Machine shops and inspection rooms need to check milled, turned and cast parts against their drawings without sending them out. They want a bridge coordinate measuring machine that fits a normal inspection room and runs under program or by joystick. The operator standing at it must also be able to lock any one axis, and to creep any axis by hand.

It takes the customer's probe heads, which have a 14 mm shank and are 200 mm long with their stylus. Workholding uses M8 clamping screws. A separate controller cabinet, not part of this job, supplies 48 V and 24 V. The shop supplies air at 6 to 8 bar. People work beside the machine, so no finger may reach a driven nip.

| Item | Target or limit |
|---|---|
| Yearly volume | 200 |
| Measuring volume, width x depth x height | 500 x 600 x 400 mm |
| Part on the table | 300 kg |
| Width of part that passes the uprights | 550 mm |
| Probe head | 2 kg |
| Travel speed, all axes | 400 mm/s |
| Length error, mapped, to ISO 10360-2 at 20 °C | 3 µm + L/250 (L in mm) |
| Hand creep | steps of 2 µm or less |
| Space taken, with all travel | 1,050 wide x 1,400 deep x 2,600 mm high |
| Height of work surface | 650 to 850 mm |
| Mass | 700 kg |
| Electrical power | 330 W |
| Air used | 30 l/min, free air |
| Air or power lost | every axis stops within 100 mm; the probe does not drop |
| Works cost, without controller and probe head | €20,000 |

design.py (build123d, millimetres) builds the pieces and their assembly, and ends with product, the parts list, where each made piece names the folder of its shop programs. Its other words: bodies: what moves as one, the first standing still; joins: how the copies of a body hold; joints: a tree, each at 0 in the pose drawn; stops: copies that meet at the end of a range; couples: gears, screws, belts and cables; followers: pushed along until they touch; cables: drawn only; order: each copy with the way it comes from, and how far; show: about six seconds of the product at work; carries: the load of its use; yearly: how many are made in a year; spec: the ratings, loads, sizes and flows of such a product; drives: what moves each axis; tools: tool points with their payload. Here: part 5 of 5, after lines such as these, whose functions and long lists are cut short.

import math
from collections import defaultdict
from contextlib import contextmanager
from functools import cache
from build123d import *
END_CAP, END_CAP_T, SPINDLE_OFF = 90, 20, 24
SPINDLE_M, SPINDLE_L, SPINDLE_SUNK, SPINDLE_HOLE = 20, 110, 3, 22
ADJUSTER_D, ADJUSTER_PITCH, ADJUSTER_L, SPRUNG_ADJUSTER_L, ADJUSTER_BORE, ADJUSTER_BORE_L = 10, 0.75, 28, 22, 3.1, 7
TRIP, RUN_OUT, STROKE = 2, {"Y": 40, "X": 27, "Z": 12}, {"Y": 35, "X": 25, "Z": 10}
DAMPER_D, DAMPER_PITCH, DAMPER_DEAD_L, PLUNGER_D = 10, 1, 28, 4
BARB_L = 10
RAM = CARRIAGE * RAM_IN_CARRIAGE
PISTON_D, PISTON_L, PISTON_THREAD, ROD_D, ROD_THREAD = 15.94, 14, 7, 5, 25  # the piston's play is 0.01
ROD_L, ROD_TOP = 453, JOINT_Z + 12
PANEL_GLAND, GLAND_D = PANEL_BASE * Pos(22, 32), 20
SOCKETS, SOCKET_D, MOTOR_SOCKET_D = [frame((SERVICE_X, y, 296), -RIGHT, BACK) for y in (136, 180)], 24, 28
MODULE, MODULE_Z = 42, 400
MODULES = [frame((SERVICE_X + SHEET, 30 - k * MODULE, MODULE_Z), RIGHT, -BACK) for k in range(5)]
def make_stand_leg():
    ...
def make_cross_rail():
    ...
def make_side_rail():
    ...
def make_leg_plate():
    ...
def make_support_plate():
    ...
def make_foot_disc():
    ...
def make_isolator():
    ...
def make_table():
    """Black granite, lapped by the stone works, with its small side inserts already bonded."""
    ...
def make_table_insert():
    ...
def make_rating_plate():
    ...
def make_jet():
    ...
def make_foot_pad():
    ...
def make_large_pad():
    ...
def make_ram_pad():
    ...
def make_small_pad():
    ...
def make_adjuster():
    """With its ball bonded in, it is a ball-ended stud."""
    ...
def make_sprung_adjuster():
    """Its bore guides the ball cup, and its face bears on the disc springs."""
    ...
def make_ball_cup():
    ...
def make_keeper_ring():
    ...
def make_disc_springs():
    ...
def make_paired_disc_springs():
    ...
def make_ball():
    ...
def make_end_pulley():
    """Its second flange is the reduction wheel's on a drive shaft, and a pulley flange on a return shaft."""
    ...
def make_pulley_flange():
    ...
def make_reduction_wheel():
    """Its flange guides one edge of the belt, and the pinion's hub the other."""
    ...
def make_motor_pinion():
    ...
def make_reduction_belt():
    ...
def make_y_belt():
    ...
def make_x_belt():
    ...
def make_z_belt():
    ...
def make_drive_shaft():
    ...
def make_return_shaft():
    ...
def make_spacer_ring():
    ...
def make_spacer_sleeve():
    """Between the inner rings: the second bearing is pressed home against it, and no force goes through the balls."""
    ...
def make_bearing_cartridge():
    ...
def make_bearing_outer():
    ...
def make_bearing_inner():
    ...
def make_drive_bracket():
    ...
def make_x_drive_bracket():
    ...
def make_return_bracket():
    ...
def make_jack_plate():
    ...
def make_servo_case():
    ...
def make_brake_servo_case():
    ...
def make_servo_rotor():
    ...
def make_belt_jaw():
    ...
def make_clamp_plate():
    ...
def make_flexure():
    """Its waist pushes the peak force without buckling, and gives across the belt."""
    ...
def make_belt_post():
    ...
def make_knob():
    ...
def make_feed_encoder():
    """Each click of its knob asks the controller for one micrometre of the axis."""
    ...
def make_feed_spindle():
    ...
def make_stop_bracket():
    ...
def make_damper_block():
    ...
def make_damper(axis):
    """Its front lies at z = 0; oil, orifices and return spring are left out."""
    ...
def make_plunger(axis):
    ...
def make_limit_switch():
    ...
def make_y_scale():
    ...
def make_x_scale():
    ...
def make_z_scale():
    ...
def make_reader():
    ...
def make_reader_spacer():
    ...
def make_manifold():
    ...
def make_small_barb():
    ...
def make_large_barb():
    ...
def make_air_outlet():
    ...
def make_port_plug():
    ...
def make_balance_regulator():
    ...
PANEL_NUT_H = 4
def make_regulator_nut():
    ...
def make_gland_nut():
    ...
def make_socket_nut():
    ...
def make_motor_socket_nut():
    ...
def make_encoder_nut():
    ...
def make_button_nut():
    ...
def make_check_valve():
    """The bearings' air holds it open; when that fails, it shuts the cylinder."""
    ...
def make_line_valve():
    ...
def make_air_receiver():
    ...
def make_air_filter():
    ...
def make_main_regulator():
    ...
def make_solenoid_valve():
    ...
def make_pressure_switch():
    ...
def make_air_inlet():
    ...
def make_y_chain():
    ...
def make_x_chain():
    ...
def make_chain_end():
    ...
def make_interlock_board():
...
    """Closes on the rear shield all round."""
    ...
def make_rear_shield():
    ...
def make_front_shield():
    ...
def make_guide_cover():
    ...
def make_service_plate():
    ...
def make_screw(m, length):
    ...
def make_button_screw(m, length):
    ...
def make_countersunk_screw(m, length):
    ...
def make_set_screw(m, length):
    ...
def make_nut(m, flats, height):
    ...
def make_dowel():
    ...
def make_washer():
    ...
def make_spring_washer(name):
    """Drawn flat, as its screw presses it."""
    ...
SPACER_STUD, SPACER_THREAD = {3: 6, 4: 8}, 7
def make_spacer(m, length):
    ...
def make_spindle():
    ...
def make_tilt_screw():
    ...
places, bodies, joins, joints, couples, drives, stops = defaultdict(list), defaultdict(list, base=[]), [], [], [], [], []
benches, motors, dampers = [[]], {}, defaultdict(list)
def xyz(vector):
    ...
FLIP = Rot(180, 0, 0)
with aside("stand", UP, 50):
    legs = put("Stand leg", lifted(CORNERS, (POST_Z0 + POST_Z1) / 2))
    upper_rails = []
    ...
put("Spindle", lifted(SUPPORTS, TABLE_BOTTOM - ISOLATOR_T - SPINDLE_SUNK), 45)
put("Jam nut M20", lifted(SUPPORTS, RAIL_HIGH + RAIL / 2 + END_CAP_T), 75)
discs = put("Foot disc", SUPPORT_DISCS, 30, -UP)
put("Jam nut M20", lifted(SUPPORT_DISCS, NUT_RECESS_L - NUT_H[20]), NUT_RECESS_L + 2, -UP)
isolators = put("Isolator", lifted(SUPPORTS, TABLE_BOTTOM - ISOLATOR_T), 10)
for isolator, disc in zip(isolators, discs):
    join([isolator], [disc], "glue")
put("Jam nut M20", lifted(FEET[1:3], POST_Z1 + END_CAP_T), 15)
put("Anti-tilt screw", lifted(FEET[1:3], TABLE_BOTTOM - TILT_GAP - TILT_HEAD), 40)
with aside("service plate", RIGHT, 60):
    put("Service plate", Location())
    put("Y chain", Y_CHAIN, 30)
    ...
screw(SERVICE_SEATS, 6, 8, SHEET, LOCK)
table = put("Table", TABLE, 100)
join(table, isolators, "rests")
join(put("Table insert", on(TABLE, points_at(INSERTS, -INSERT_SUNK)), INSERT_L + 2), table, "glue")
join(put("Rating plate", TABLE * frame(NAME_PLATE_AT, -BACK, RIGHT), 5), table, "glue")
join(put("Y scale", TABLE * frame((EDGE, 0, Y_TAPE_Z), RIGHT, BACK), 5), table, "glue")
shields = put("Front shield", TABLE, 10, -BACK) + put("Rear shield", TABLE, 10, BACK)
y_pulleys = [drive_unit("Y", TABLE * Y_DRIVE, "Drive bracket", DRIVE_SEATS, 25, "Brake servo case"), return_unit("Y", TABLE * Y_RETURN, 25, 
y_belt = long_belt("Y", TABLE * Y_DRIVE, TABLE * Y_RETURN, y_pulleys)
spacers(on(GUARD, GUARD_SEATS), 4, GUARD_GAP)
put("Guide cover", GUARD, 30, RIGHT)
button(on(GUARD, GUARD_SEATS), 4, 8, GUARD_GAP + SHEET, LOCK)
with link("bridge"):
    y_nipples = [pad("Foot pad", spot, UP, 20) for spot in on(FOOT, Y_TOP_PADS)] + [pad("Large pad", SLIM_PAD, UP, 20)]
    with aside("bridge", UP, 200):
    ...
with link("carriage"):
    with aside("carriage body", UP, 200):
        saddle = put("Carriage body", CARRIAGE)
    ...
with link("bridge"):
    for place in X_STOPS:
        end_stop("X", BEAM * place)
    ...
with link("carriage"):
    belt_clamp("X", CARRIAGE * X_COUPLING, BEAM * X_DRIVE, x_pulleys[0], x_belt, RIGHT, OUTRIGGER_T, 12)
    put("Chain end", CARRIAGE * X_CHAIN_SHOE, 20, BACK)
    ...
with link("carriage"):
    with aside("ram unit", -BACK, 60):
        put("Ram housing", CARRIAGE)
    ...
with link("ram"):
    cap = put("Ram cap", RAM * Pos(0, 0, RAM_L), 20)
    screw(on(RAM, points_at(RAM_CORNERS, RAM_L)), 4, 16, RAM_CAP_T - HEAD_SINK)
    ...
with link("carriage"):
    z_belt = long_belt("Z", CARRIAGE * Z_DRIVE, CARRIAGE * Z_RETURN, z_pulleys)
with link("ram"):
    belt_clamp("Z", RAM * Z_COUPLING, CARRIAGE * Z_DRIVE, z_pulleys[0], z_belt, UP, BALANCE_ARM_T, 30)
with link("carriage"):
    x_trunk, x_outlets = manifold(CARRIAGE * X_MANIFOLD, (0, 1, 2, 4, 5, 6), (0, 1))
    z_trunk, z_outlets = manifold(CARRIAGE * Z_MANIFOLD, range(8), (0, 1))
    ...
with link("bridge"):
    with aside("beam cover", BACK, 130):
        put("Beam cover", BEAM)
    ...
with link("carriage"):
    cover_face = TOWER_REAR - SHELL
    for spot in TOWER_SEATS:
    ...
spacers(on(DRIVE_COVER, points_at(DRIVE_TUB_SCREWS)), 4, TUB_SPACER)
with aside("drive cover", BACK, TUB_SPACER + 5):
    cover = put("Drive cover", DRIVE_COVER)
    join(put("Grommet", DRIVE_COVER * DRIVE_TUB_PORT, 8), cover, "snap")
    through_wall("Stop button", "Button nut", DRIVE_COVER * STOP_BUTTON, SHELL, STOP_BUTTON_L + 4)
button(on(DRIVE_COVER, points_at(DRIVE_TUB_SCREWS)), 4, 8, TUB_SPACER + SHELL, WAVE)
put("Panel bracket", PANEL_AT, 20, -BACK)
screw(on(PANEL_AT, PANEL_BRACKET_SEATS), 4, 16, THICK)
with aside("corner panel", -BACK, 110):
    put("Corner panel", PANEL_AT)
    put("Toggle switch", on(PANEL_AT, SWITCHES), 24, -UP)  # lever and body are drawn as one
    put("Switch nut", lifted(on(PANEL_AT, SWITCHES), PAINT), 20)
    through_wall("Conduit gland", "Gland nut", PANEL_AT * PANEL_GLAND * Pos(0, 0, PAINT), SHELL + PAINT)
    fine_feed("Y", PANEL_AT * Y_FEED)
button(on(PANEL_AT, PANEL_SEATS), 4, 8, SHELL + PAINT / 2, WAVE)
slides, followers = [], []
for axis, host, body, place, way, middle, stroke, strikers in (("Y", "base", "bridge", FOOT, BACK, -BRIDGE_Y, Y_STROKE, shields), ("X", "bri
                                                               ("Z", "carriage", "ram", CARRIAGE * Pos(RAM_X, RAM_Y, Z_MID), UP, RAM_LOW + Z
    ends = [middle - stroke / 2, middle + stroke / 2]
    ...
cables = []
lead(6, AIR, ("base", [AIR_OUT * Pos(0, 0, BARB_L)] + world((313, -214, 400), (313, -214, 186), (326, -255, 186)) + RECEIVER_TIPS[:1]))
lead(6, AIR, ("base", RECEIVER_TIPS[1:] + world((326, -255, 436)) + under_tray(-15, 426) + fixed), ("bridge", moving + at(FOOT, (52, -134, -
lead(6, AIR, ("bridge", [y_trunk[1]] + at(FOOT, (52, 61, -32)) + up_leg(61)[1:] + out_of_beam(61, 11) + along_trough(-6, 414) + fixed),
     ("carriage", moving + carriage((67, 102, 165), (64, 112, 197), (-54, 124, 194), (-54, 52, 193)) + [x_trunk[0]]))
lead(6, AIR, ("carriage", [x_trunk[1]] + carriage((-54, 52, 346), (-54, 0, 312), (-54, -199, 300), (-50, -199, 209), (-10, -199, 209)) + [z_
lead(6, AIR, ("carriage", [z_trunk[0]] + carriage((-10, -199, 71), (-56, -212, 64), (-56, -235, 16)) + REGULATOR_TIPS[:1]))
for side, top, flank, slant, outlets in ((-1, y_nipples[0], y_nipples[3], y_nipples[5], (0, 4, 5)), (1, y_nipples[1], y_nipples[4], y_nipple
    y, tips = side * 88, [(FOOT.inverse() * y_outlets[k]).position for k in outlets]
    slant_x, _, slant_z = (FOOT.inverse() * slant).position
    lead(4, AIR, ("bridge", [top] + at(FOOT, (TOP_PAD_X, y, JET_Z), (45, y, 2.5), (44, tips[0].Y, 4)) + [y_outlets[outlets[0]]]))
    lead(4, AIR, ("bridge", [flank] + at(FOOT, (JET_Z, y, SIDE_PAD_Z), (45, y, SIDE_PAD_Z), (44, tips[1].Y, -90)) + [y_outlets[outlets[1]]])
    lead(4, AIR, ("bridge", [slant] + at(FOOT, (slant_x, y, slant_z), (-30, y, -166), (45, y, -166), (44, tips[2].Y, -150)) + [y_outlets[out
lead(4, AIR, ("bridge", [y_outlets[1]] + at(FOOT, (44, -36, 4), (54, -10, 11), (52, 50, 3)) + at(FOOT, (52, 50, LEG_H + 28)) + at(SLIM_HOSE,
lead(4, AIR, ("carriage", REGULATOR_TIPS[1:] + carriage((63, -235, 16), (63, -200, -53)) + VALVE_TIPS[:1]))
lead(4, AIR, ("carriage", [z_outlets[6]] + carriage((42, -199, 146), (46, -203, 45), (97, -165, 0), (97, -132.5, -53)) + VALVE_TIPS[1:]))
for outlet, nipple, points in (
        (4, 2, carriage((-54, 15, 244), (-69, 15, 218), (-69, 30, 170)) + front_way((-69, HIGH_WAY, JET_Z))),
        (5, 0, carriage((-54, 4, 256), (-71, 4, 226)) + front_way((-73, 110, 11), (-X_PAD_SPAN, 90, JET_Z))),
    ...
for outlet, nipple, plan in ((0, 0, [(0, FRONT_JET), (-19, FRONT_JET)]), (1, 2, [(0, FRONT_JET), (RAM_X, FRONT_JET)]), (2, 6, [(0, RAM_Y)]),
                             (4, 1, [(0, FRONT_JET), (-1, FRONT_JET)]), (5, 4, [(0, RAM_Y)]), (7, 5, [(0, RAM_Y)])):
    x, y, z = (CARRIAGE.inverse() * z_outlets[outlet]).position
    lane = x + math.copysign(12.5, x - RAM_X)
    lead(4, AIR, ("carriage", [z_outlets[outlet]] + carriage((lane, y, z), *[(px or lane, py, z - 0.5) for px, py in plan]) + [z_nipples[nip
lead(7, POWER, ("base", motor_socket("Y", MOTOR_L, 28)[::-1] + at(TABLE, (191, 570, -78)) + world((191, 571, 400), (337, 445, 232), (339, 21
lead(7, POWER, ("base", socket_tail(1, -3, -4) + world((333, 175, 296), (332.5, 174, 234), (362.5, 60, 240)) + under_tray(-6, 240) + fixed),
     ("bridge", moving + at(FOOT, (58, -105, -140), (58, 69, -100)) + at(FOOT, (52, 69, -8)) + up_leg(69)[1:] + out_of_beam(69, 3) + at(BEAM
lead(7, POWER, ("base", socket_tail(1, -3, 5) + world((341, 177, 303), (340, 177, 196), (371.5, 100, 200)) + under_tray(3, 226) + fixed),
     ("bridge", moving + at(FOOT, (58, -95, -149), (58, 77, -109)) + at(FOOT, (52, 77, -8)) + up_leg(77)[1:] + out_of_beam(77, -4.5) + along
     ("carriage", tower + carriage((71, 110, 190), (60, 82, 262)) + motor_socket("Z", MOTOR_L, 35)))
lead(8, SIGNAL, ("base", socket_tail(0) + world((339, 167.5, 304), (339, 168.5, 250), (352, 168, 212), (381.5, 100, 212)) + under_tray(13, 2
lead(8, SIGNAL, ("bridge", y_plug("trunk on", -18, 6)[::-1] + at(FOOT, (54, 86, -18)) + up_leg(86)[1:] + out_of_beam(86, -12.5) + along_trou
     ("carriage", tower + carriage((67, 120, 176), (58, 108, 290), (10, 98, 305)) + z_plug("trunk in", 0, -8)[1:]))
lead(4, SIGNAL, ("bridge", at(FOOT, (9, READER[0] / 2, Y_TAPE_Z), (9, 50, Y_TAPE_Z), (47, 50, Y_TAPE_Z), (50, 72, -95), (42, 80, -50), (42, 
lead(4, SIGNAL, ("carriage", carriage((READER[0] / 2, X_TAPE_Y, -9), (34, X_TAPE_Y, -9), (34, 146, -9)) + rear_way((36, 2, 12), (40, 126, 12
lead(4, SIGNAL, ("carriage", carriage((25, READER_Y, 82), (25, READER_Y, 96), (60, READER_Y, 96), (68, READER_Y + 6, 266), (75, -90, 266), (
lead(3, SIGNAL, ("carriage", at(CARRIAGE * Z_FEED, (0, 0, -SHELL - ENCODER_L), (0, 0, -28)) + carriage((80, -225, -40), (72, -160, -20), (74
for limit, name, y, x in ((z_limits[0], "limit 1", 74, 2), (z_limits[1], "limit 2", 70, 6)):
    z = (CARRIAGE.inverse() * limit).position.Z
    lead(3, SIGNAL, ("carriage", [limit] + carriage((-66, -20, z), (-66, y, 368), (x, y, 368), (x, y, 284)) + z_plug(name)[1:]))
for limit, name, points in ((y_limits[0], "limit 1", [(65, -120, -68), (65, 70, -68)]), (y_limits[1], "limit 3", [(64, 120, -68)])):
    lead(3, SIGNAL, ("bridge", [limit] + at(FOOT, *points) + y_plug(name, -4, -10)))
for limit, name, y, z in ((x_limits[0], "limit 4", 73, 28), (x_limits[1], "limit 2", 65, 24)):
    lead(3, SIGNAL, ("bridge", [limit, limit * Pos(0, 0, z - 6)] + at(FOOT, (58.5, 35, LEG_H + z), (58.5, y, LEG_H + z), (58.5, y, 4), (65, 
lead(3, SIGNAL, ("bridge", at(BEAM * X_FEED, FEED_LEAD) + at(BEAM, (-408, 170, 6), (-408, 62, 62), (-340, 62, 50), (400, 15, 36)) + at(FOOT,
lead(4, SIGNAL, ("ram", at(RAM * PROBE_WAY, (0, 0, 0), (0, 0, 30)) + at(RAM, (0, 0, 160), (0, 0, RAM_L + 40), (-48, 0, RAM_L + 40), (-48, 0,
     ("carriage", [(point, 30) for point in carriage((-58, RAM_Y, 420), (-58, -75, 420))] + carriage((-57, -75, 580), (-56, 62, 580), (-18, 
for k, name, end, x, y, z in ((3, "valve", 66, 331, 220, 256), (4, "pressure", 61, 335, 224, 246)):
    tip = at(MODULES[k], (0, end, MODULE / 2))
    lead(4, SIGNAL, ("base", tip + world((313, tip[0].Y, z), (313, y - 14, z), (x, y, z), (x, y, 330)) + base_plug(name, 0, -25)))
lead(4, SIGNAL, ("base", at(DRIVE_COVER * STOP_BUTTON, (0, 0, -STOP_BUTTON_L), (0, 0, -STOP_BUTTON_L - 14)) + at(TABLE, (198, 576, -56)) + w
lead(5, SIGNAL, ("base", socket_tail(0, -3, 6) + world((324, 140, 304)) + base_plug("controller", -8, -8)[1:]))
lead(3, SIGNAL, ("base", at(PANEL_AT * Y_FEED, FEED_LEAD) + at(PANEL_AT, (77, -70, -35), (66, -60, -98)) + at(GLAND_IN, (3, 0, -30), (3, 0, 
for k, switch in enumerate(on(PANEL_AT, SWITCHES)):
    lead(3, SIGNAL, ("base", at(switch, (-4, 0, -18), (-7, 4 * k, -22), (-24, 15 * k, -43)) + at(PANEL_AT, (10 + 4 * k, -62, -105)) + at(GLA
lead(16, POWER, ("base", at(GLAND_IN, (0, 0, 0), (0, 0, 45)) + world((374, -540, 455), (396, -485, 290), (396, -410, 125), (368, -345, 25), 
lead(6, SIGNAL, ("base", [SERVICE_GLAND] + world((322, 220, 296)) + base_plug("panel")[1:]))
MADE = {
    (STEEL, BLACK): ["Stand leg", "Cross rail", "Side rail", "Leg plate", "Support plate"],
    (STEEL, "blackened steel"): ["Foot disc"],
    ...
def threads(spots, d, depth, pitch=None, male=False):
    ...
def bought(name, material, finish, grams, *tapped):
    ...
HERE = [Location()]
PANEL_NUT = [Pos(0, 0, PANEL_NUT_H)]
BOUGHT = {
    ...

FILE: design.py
    "Conduit gland": bought("conduit gland M20 x 1.5 for 16 mm conduit", "PA6", "black plastic", 9, threads(HERE, GLAND_D, 9, 1.5, True)),
    "Gland nut": bought("gland nut M20 x 1.5", "PA6", "black plastic", 2, threads(PANEL_NUT, GLAND_D, PANEL_NUT_H, 1.5)),
    "Base socket": bought("keyed circular signal socket M24 x 1.5, 55 poles, 3 A", "zinc", "nickel", 45, threads(HERE, SOCKET_D, 16, 1.5, True)),
    "Motor socket": bought("keyed circular power socket M28 x 1.5, 37 poles, 7.5 A", "zinc", "nickel", 60, threads(HERE, MOTOR_SOCKET_D, 16, 1.5, True)),
    "Motor socket nut": bought("panel nut M28 x 1.5", "brass", "nickel", 10, threads(PANEL_NUT, MOTOR_SOCKET_D, PANEL_NUT_H, 1.5)),
    "Socket nut": bought("panel nut M24 x 1.5", "brass", "nickel", 8, threads(PANEL_NUT, SOCKET_D, PANEL_NUT_H, 1.5)),
    "Probe socket": bought("keyed probe head socket, 5 poles", "brass", "nickel", 6),
    "Beam bushing": bought("cable bushing for a 40 mm hole", "PA6", "black plastic", 4),
    "Grommet": bought("snap-in cable bushing for a 25 mm hole", "PA6", "black plastic", 3),
}
for axis, joules in (("Y", 10), ("X", 4), ("Z", 1)):
    name, length = f"hydraulic damper M10 x 1 with return spring, {STROKE[axis]} stroke, {joules} J", STROKE[axis] + DAMPER_DEAD_L
    BOUGHT[f"{axis} damper"] = bought(name, "steel", "blackened steel", round(0.5 * length), threads(HERE, DAMPER_D, length, DAMPER_PITCH, True))
    BOUGHT[f"{axis} plunger"] = bought(name, "steel", "chrome", round(1.3 + 0.1 * STROKE[axis], 1))
STANDARD = {"Screw": "ISO4762", "Button screw": "ISO7380", "Countersunk screw": "ISO10642", "Set screw": "ISO4026"}
for name in places:
    kind, _, size = name.rpartition(" ")
    if kind in STANDARD:
        BOUGHT[name] = {"bought": f"{STANDARD[kind]} {size}"}
    elif kind == "Spacer" and size.startswith("M"):
        m, length = (int(number) for number in size[1:].split("x"))
        BOUGHT[name] = bought(f"hexagon spacer {size}, male to female", "brass", "nickel", round(0.02 * m * m * length, 1), threads(HERE, m, SPACER_STUD[m], male=True), threads([Pos(0, 0, length)], m, SPACER_THREAD))

pieces = {name: {"folder": name.lower().replace(" ", "_"), "material": material, "finish": finish} for (material, finish), names in MADE.items() for name in names}
for name, length in (("Adjuster", ADJUSTER_L), ("Sprung adjuster", SPRUNG_ADJUSTER_L)):
    pieces[name]["threads"] = threads([Pos(0, 0, length)], ADJUSTER_D, length, ADJUSTER_PITCH, True)
pieces["Leg plate"]["threads"] = threads([Pos(SPINDLE_OFF, SPINDLE_OFF, END_CAP_T)], SPINDLE_M, END_CAP_T)
pieces["Support plate"]["threads"] = threads([Pos(0, 0, END_CAP_T)], SPINDLE_M, END_CAP_T)
pieces["Piston rod"]["threads"] = threads([Location(), Pos(0, 0, -ROD_L) * FLIP], ROD_D, ROD_THREAD, male=True)

if __name__ == "__main__":
    assembly = Compound(children=[
        *[place * make_stand_leg() for place in places["Stand leg"]],  # Stand leg
        *[place * make_cross_rail() for place in places["Cross rail"]],  # Cross rail
        *[place * make_side_rail() for place in places["Side rail"]],  # Side rail
        *[place * make_leg_plate() for place in places["Leg plate"]],  # Leg plate
        *[place * make_support_plate() for place in places["Support plate"]],  # Support plate
        *[place * make_spindle() for place in places["Spindle"]],  # Spindle
        *[place * make_nut(20, 30, 10) for place in places["Jam nut M20"]],  # Jam nut M20
        *[place * make_foot_disc() for place in places["Foot disc"]],  # Foot disc
        *[place * make_isolator() for place in places["Isolator"]],  # Isolator
        *[place * make_tilt_screw() for place in places["Anti-tilt screw"]],  # Anti-tilt screw
        *[place * make_service_plate() for place in places["Service plate"]],  # Service plate
        *[place * make_y_chain() for place in places["Y chain"]],  # Y chain
        *[place * make_button_screw(4, 8) for place in places["Button screw M4x8"]],  # Button screw M4x8
        *[place * make_base_socket() for place in places["Base socket"]],  # Base socket
        *[place * make_socket_nut() for place in places["Socket nut"]],  # Socket nut
        *[place * make_motor_socket() for place in places["Motor socket"]],  # Motor socket
        *[place * make_motor_socket_nut() for place in places["Motor socket nut"]],  # Motor socket nut
        *[place * make_conduit_gland() for place in places["Conduit gland"]],  # Conduit gland
        *[place * make_gland_nut() for place in places["Gland nut"]],  # Gland nut
        *[place * make_spacer(3, 8) for place in places["Spacer M3x8"]],  # Spacer M3x8
        *[place * make_nut(3, 5.5, 2.4) for place in places["Nut M3"]],  # Nut M3
        *[place * make_interlock_board() for place in places["Interlock board"]],  # Interlock board
        *[place * make_screw(3, 6) for place in places["Screw M3x6"]],  # Screw M3x6
        *[place * make_air_filter() for place in places["Air filter"]],  # Air filter
        *[place * make_main_regulator() for place in places["Main regulator"]],  # Main regulator
        *[place * make_solenoid_valve() for place in places["Solenoid valve"]],  # Solenoid valve
        *[place * make_pressure_switch() for place in places["Pressure switch"]],  # Pressure switch
        *[place * make_air_inlet() for place in places["Air inlet"]],  # Air inlet
        *[place * make_line_valve() for place in places["Line valve"]],  # Line valve
        *[place * make_air_receiver() for place in places["Air receiver"]],  # Air receiver
        *[place * make_button_screw(4, 6) for place in places["Button screw M4x6"]],  # Button screw M4x6
        *[place * make_air_outlet() for place in places["Air outlet"]],  # Air outlet
        *[place * make_spacer(4, 85) for place in places["Spacer M4x85"]],  # Spacer M4x85
        *[place * make_nut(4, 7, 3.2) for place in places["Nut M4"]],  # Nut M4
        *[place * make_service_cover() for place in places["Service cover"]],  # Service cover
        *[place * make_grommet() for place in places["Grommet"]],  # Grommet
        *[place * make_screw(6, 8) for place in places["Screw M6x8"]],  # Screw M6x8
        *[place * make_table() for place in places["Table"]],  # Table
        *[place * make_table_insert() for place in places["Table insert"]],  # Table insert
        *[place * make_rating_plate() for place in places["Rating plate"]],  # Rating plate
        *[place * make_y_scale() for place in places["Y scale"]],  # Y scale
        *[place * make_front_shield() for place in places["Front shield"]],  # Front shield
        *[place * make_rear_shield() for place in places["Rear shield"]],  # Rear shield
        *[place * make_drive_bracket() for place in places["Drive bracket"]],  # Drive bracket
        *[place * make_screw(6, 25) for place in places["Screw M6x25"]],  # Screw M6x25
        *[place * make_drive_shaft() for place in places["Drive shaft"]],  # Drive shaft
        *[place * make_bearing_outer() for place in places["Bearing outer ring"]],  # Bearing outer ring
        *[place * make_bearing_inner() for place in places["Bearing inner ring"]],  # Bearing inner ring
        *[place * make_spacer_sleeve() for place in places["Spacer sleeve"]],  # Spacer sleeve
        *[place * make_bearing_cartridge() for place in places["Bearing cartridge"]],  # Bearing cartridge
        *[place * make_screw(4, 16) for place in places["Screw M4x16"]],  # Screw M4x16
        *[place * make_spacer_ring() for place in places["Spacer ring"]],  # Spacer ring
        *[place * make_brake_servo_case() for place in places["Brake servo case"]],  # Brake servo case
        *[place * make_servo_rotor() for place in places["Brake servo rotor"]],  # Brake servo rotor
        *[place * make_reduction_wheel() for place in places["Reduction wheel"]],  # Reduction wheel
        *[place * make_set_screw(4, 5) for place in places["Set screw M4x5"]],  # Set screw M4x5
        *[place * make_motor_pinion() for place in places["Motor pinion"]],  # Motor pinion
        *[place * make_reduction_belt() for place in places["Reduction belt"]],  # Reduction belt
        *[place * make_end_pulley() for place in places["End pulley"]],  # End pulley
        *[place * make_return_bracket() for place in places["Return bracket"]],  # Return bracket
        *[place * make_return_shaft() for place in places["Return shaft"]],  # Return shaft
        *[place * make_washer() for place in places["Washer M4"]],  # Washer M4
        *[place * make_spring_washer("Lock washer M4") for place in places["Lock washer M4"]],  # Lock washer M4
        *[place * make_spring_washer("Lock washer M6") for place in places["Lock washer M6"]],  # Lock washer M6
        *[place * make_spring_washer("Wave washer M4") for place in places["Wave washer M4"]],  # Wave washer M4
        *[place * make_jack_plate() for place in places["Jack plate"]],  # Jack plate
        *[place * make_screw(4, 12) for place in places["Screw M4x12"]],  # Screw M4x12
        *[place * make_y_belt() for place in places["Y belt"]],  # Y belt
        *[place * make_pulley_flange() for place in places["Pulley flange"]],  # Pulley flange
        *[place * make_countersunk_screw(3, 8) for place in places["Countersunk screw M3x8"]],  # Countersunk screw M3x8
        *[place * make_spacer(4, 16) for place in places["Spacer M4x16"]],  # Spacer M4x16
        *[place * make_guide_cover() for place in places["Guide cover"]],  # Guide cover
        *[place * make_foot_pad() for place in places["Foot pad"]],  # Foot pad
        *[place * make_jet() for place in places["Jet"]],  # Jet
        *[place * make_small_barb() for place in places["Small nipple"]],  # Small nipple
        *[place * make_large_pad() for place in places["Large pad"]],  # Large pad
        *[place * make_beam() for place in places["Beam"]],  # Beam
        *[place * make_x_scale() for place in places["X scale"]],  # X scale
        *[place * make_beam_bushing() for place in places["Beam bushing"]],  # Beam bushing
        *[place * make_leg_head() for place in places["Leg head"]],  # Leg head
        *[place * make_screw(6, 50) for place in places["Screw M6x50"]],  # Screw M6x50
        *[place * make_slim_leg() for place in places["Slim leg"]],  # Slim leg
        *[place * make_leg_block() for place in places["Leg block"]],  # Leg block
        *[place * make_adjuster() for place in places["Adjuster"]],  # Adjuster
        *[place * make_ball() for place in places["Ball"]],  # Ball
        *[place * make_nut(10, 16, 5) for place in places["Lock nut M10"]],  # Lock nut M10
        *[place * make_countersunk_screw(4, 12) for place in places["Countersunk screw M4x12"]],  # Countersunk screw M4x12
        *[place * make_drive_leg() for place in places["Drive leg"]],  # Drive leg
        *[place * make_dowel() for place in places["Dowel pin"]],  # Dowel pin
        *[place * make_screw(8, 30) for place in places["Screw M8x30"]],  # Screw M8x30
        *[place * make_y_foot() for place in places["Y foot"]],  # Y foot
        *[place * make_damper_block() for place in places["Damper block"]],  # Damper block
        *[place * make_damper("Y") for place in places["Y damper"]],  # Y damper
        *[place * make_plunger("Y") for place in places["Y plunger"]],  # Y plunger
        *[place * make_nut(10, 16, 5) for place in places["Lock nut M10x1"]],  # Lock nut M10x1
        *[place * make_screw(4, 25) for place in places["Screw M4x25"]],  # Screw M4x25
        *[place * make_leg_hatch() for place in places["Leg hatch"]],  # Leg hatch
        *[place * make_belt_post() for place in places["Belt post"]],  # Belt post
        *[place * make_flexure() for place in places["Flexure"]],  # Flexure
        *[place * make_clamp_plate() for place in places["Clamp plate"]],  # Clamp plate
        *[place * make_screw(3, 10) for place in places["Screw M3x10"]],  # Screw M3x10
        *[place * make_belt_jaw() for place in places["Belt jaw"]],  # Belt jaw
        *[place * make_reader() for place in places["Scale reader"]],  # Scale reader
        *[place * make_reader_spacer() for place in places["Reader spacer"]],  # Reader spacer
        *[place * make_screw(3, 25) for place in places["Screw M3x25"]],  # Screw M3x25
        *[place * make_preload_arm() for place in places["Preload arm"]],  # Preload arm
        *[place * make_ball_cup() for place in places["Ball cup"]],  # Ball cup
        *[place * make_paired_disc_springs() for place in places["Paired disc springs"]],  # Paired disc springs
        *[place * make_keeper_ring() for place in places["Keeper ring"]],  # Keeper ring
        *[place * make_sprung_adjuster() for place in places["Sprung adjuster"]],  # Sprung adjuster
        *[place * make_limit_switch() for place in places["Limit switch"]],  # Limit switch
        *[place * make_nut(8, 13, 4) for place in places["Lock nut M8"]],  # Lock nut M8
        *[place * make_chain_end() for place in places["Chain end"]],  # Chain end
        *[place * make_manifold() for place in places["Manifold"]],  # Manifold
        *[place * make_large_barb() for place in places["Large nipple"]],  # Large nipple
        *[place * make_port_plug() for place in places["Port plug"]],  # Port plug
        *[place * make_screw(4, 20) for place in places["Screw M4x20"]],  # Screw M4x20
        *[place * make_junction_board() for place in places["Junction board"]],  # Junction board
        *[place * make_spacer(4, 30) for place in places["Spacer M4x30"]],  # Spacer M4x30
        *[place * make_inner_leg_cover() for place in places["Inner leg cover"]],  # Inner leg cover
        *[place * make_outer_leg_cover() for place in places["Outer leg cover"]],  # Outer leg cover
        *[place * make_carriage_body() for place in places["Carriage body"]],  # Carriage body
        *[place * make_carriage_strap() for place in places["Carriage strap"]],  # Carriage strap
        *[place * make_disc_springs() for place in places["Disc springs"]],  # Disc springs
        *[place * make_outrigger() for place in places["Outrigger"]],  # Outrigger
        *[place * make_stop_bracket() for place in places["Stop bracket"]],  # Stop bracket
        *[place * make_damper("X") for place in places["X damper"]],  # X damper
        *[place * make_plunger("X") for place in places["X plunger"]],  # X plunger
        *[place * make_right_end_plate() for place in places["Right end plate"]],  # Right end plate
        *[place * make_x_drive_bracket() for place in places["X drive bracket"]],  # X drive bracket
        *[place * make_screw(6, 16) for place in places["Screw M6x16"]],  # Screw M6x16
        *[place * make_servo_case() for place in places["Servo case"]],  # Servo case
        *[place * make_servo_rotor() for place in places["Servo rotor"]],  # Servo rotor
        *[place * make_left_end_plate() for place in places["Left end plate"]],  # Left end plate
        *[place * make_screw(4, 30) for place in places["Screw M4x30"]],  # Screw M4x30
        *[place * make_screw(6, 20) for place in places["Screw M6x20"]],  # Screw M6x20
        *[place * make_cover_bar() for place in places["Cover bar"]],  # Cover bar
        *[place * make_x_belt() for place in places["X belt"]],  # X belt
        *[place * make_nip_guard() for place in places["Nip guard"]],  # Nip guard
        *[place * make_drive_guard() for place in places["Drive guard"]],  # Drive guard
        *[place * make_button_screw(4, 10) for place in places["Button screw M4x10"]],  # Button screw M4x10
        *[place * make_screw(4, 8) for place in places["Screw M4x8"]],  # Screw M4x8
        *[place * make_upper_frame() for place in places["Upper frame"]],  # Upper frame
        *[place * make_frame_rib() for place in places["Frame rib"]],  # Frame rib
        *[place * make_deck() for place in places["Deck"]],  # Deck
        *[place * make_frame_top() for place in places["Frame top"]],  # Frame top
        *[place * make_damper("Z") for place in places["Z damper"]],  # Z damper
        *[place * make_plunger("Z") for place in places["Z plunger"]],  # Z plunger
        *[place * make_ram_housing() for place in places["Ram housing"]],  # Ram housing
        *[place * make_ram() for place in places["Ram"]],  # Ram
        *[place * make_z_scale() for place in places["Z scale"]],  # Z scale
        *[place * make_head_flange() for place in places["Head flange"]],  # Head flange
        *[place * make_probe_socket() for place in places["Probe socket"]],  # Probe socket
        *[place * make_set_screw(5, 16) for place in places["Set screw M5x16"]],  # Set screw M5x16
        *[place * make_small_pad() for place in places["Small pad"]],  # Small pad
        *[place * make_ram_pad() for place in places["Ram pad"]],  # Ram pad
        *[place * make_screw(3, 16) for place in places["Screw M3x16"]],  # Screw M3x16
        *[place * make_balance_tube() for place in places["Balance tube"]],  # Balance tube
        *[place * make_tube_holder() for place in places["Tube holder"]],  # Tube holder
        *[place * make_cylinder_foot() for place in places["Cylinder foot"]],  # Cylinder foot
        *[place * make_check_valve() for place in places["Check valve"]],  # Check valve
        *[place * make_ram_cap() for place in places["Ram cap"]],  # Ram cap
        *[place * make_balance_arm() for place in places["Balance arm"]],  # Balance arm
        *[place * make_ball_joint() for place in places["Ball joint"]],  # Ball joint
        *[place * make_piston_rod() for place in places["Piston rod"]],  # Piston rod
        *[place * make_nut(5, 8, 2.5) for place in places["Thin nut M5"]],  # Thin nut M5
        *[place * make_balance_piston() for place in places["Balance piston"]],  # Balance piston
        *[place * make_z_belt() for place in places["Z belt"]],  # Z belt
        *[place * make_hood_bracket() for place in places["Hood bracket"]],  # Hood bracket
        *[place * make_relief_bracket() for place in places["Relief bracket"]],  # Relief bracket
        *[place * make_balance_regulator() for place in places["Balance regulator"]],  # Balance regulator
        *[place * make_regulator_nut() for place in places["Regulator nut"]],  # Regulator nut
        *[place * make_beam_cover() for place in places["Beam cover"]],  # Beam cover
        *[place * make_x_chain() for place in places["X chain"]],  # X chain
        *[place * make_left_end_cap() for place in places["Left end cap"]],  # Left end cap
        *[place * make_feed_encoder() for place in places["Feed encoder"]],  # Feed encoder
        *[place * make_feed_spindle() for place in places["Feed spindle"]],  # Feed spindle
        *[place * make_encoder_nut() for place in places["Encoder nut"]],  # Encoder nut
        *[place * make_knob() for place in places["Knob"]],  # Knob
        *[place * make_set_screw(4, 10) for place in places["Set screw M4x10"]],  # Set screw M4x10
        *[place * make_right_end_cap() for place in places["Right end cap"]],  # Right end cap
        *[place * make_rear_cover() for place in places["Rear cover"]],  # Rear cover
        *[place * make_seam_strap() for place in places["Seam strap"]],  # Seam strap
        *[place * make_front_cover() for place in places["Front cover"]],  # Front cover
        *[place * make_drive_cover() for place in places["Drive cover"]],  # Drive cover
        *[place * make_stop_button() for place in places["Stop button"]],  # Stop button
        *[place * make_button_nut() for place in places["Button nut"]],  # Button nut
        *[place * make_panel_bracket() for place in places["Panel bracket"]],  # Panel bracket
        *[place * make_corner_panel() for place in places["Corner panel"]],  # Corner panel
        *[place * make_toggle_switch() for place in places["Toggle switch"]],  # Toggle switch
        *[place * make_switch_nut() for place in places["Switch nut"]],  # Switch nut
    ])

product = {
    "name": "Bridge coordinate measuring machine",
    "yearly": 200,
    "pieces": {**pieces, **BOUGHT},
    "bodies": dict(bodies),
    "joins": joins,
    "joints": slides + joints,
    "stops": stops,
    "couples": couples,
    "followers": followers,
    "drives": drives,
    "tools": [{"on": flange[0], "at": xyz(RAM.position), "payload_kg": 2}],
    "carries": [{"on": table, "newtons": 2950}],
    "cables": cables,
    "order": benches[0],
    "show": [{"move": {"Z": 200}, "seconds": 0.8}, {"move": {"Y": -220, "X": -190}, "seconds": 1.2}, {"move": {"Z": -160}, "seconds": 1}, {"move": {"X": 240}, "seconds": 1.3},
             {"move": {"Y": 300}, "seconds": 1.5}, {"move": {"Y": 0, "X": 0, "Z": 0}, "seconds": 1.2}],
    "spec": {"grams": 590000, "volts": 48, "watts": 330,
             "flows": [{"of": "air", "bar": 5, "in": xyz((MODULES[0] * Pos(-MODULE / 2 - 18, 0, MODULE / 2)).position), "out": xyz((AIR_OUT * Pos(0, 0, BARB_L - 2)).position), "bore": 3}]},
}
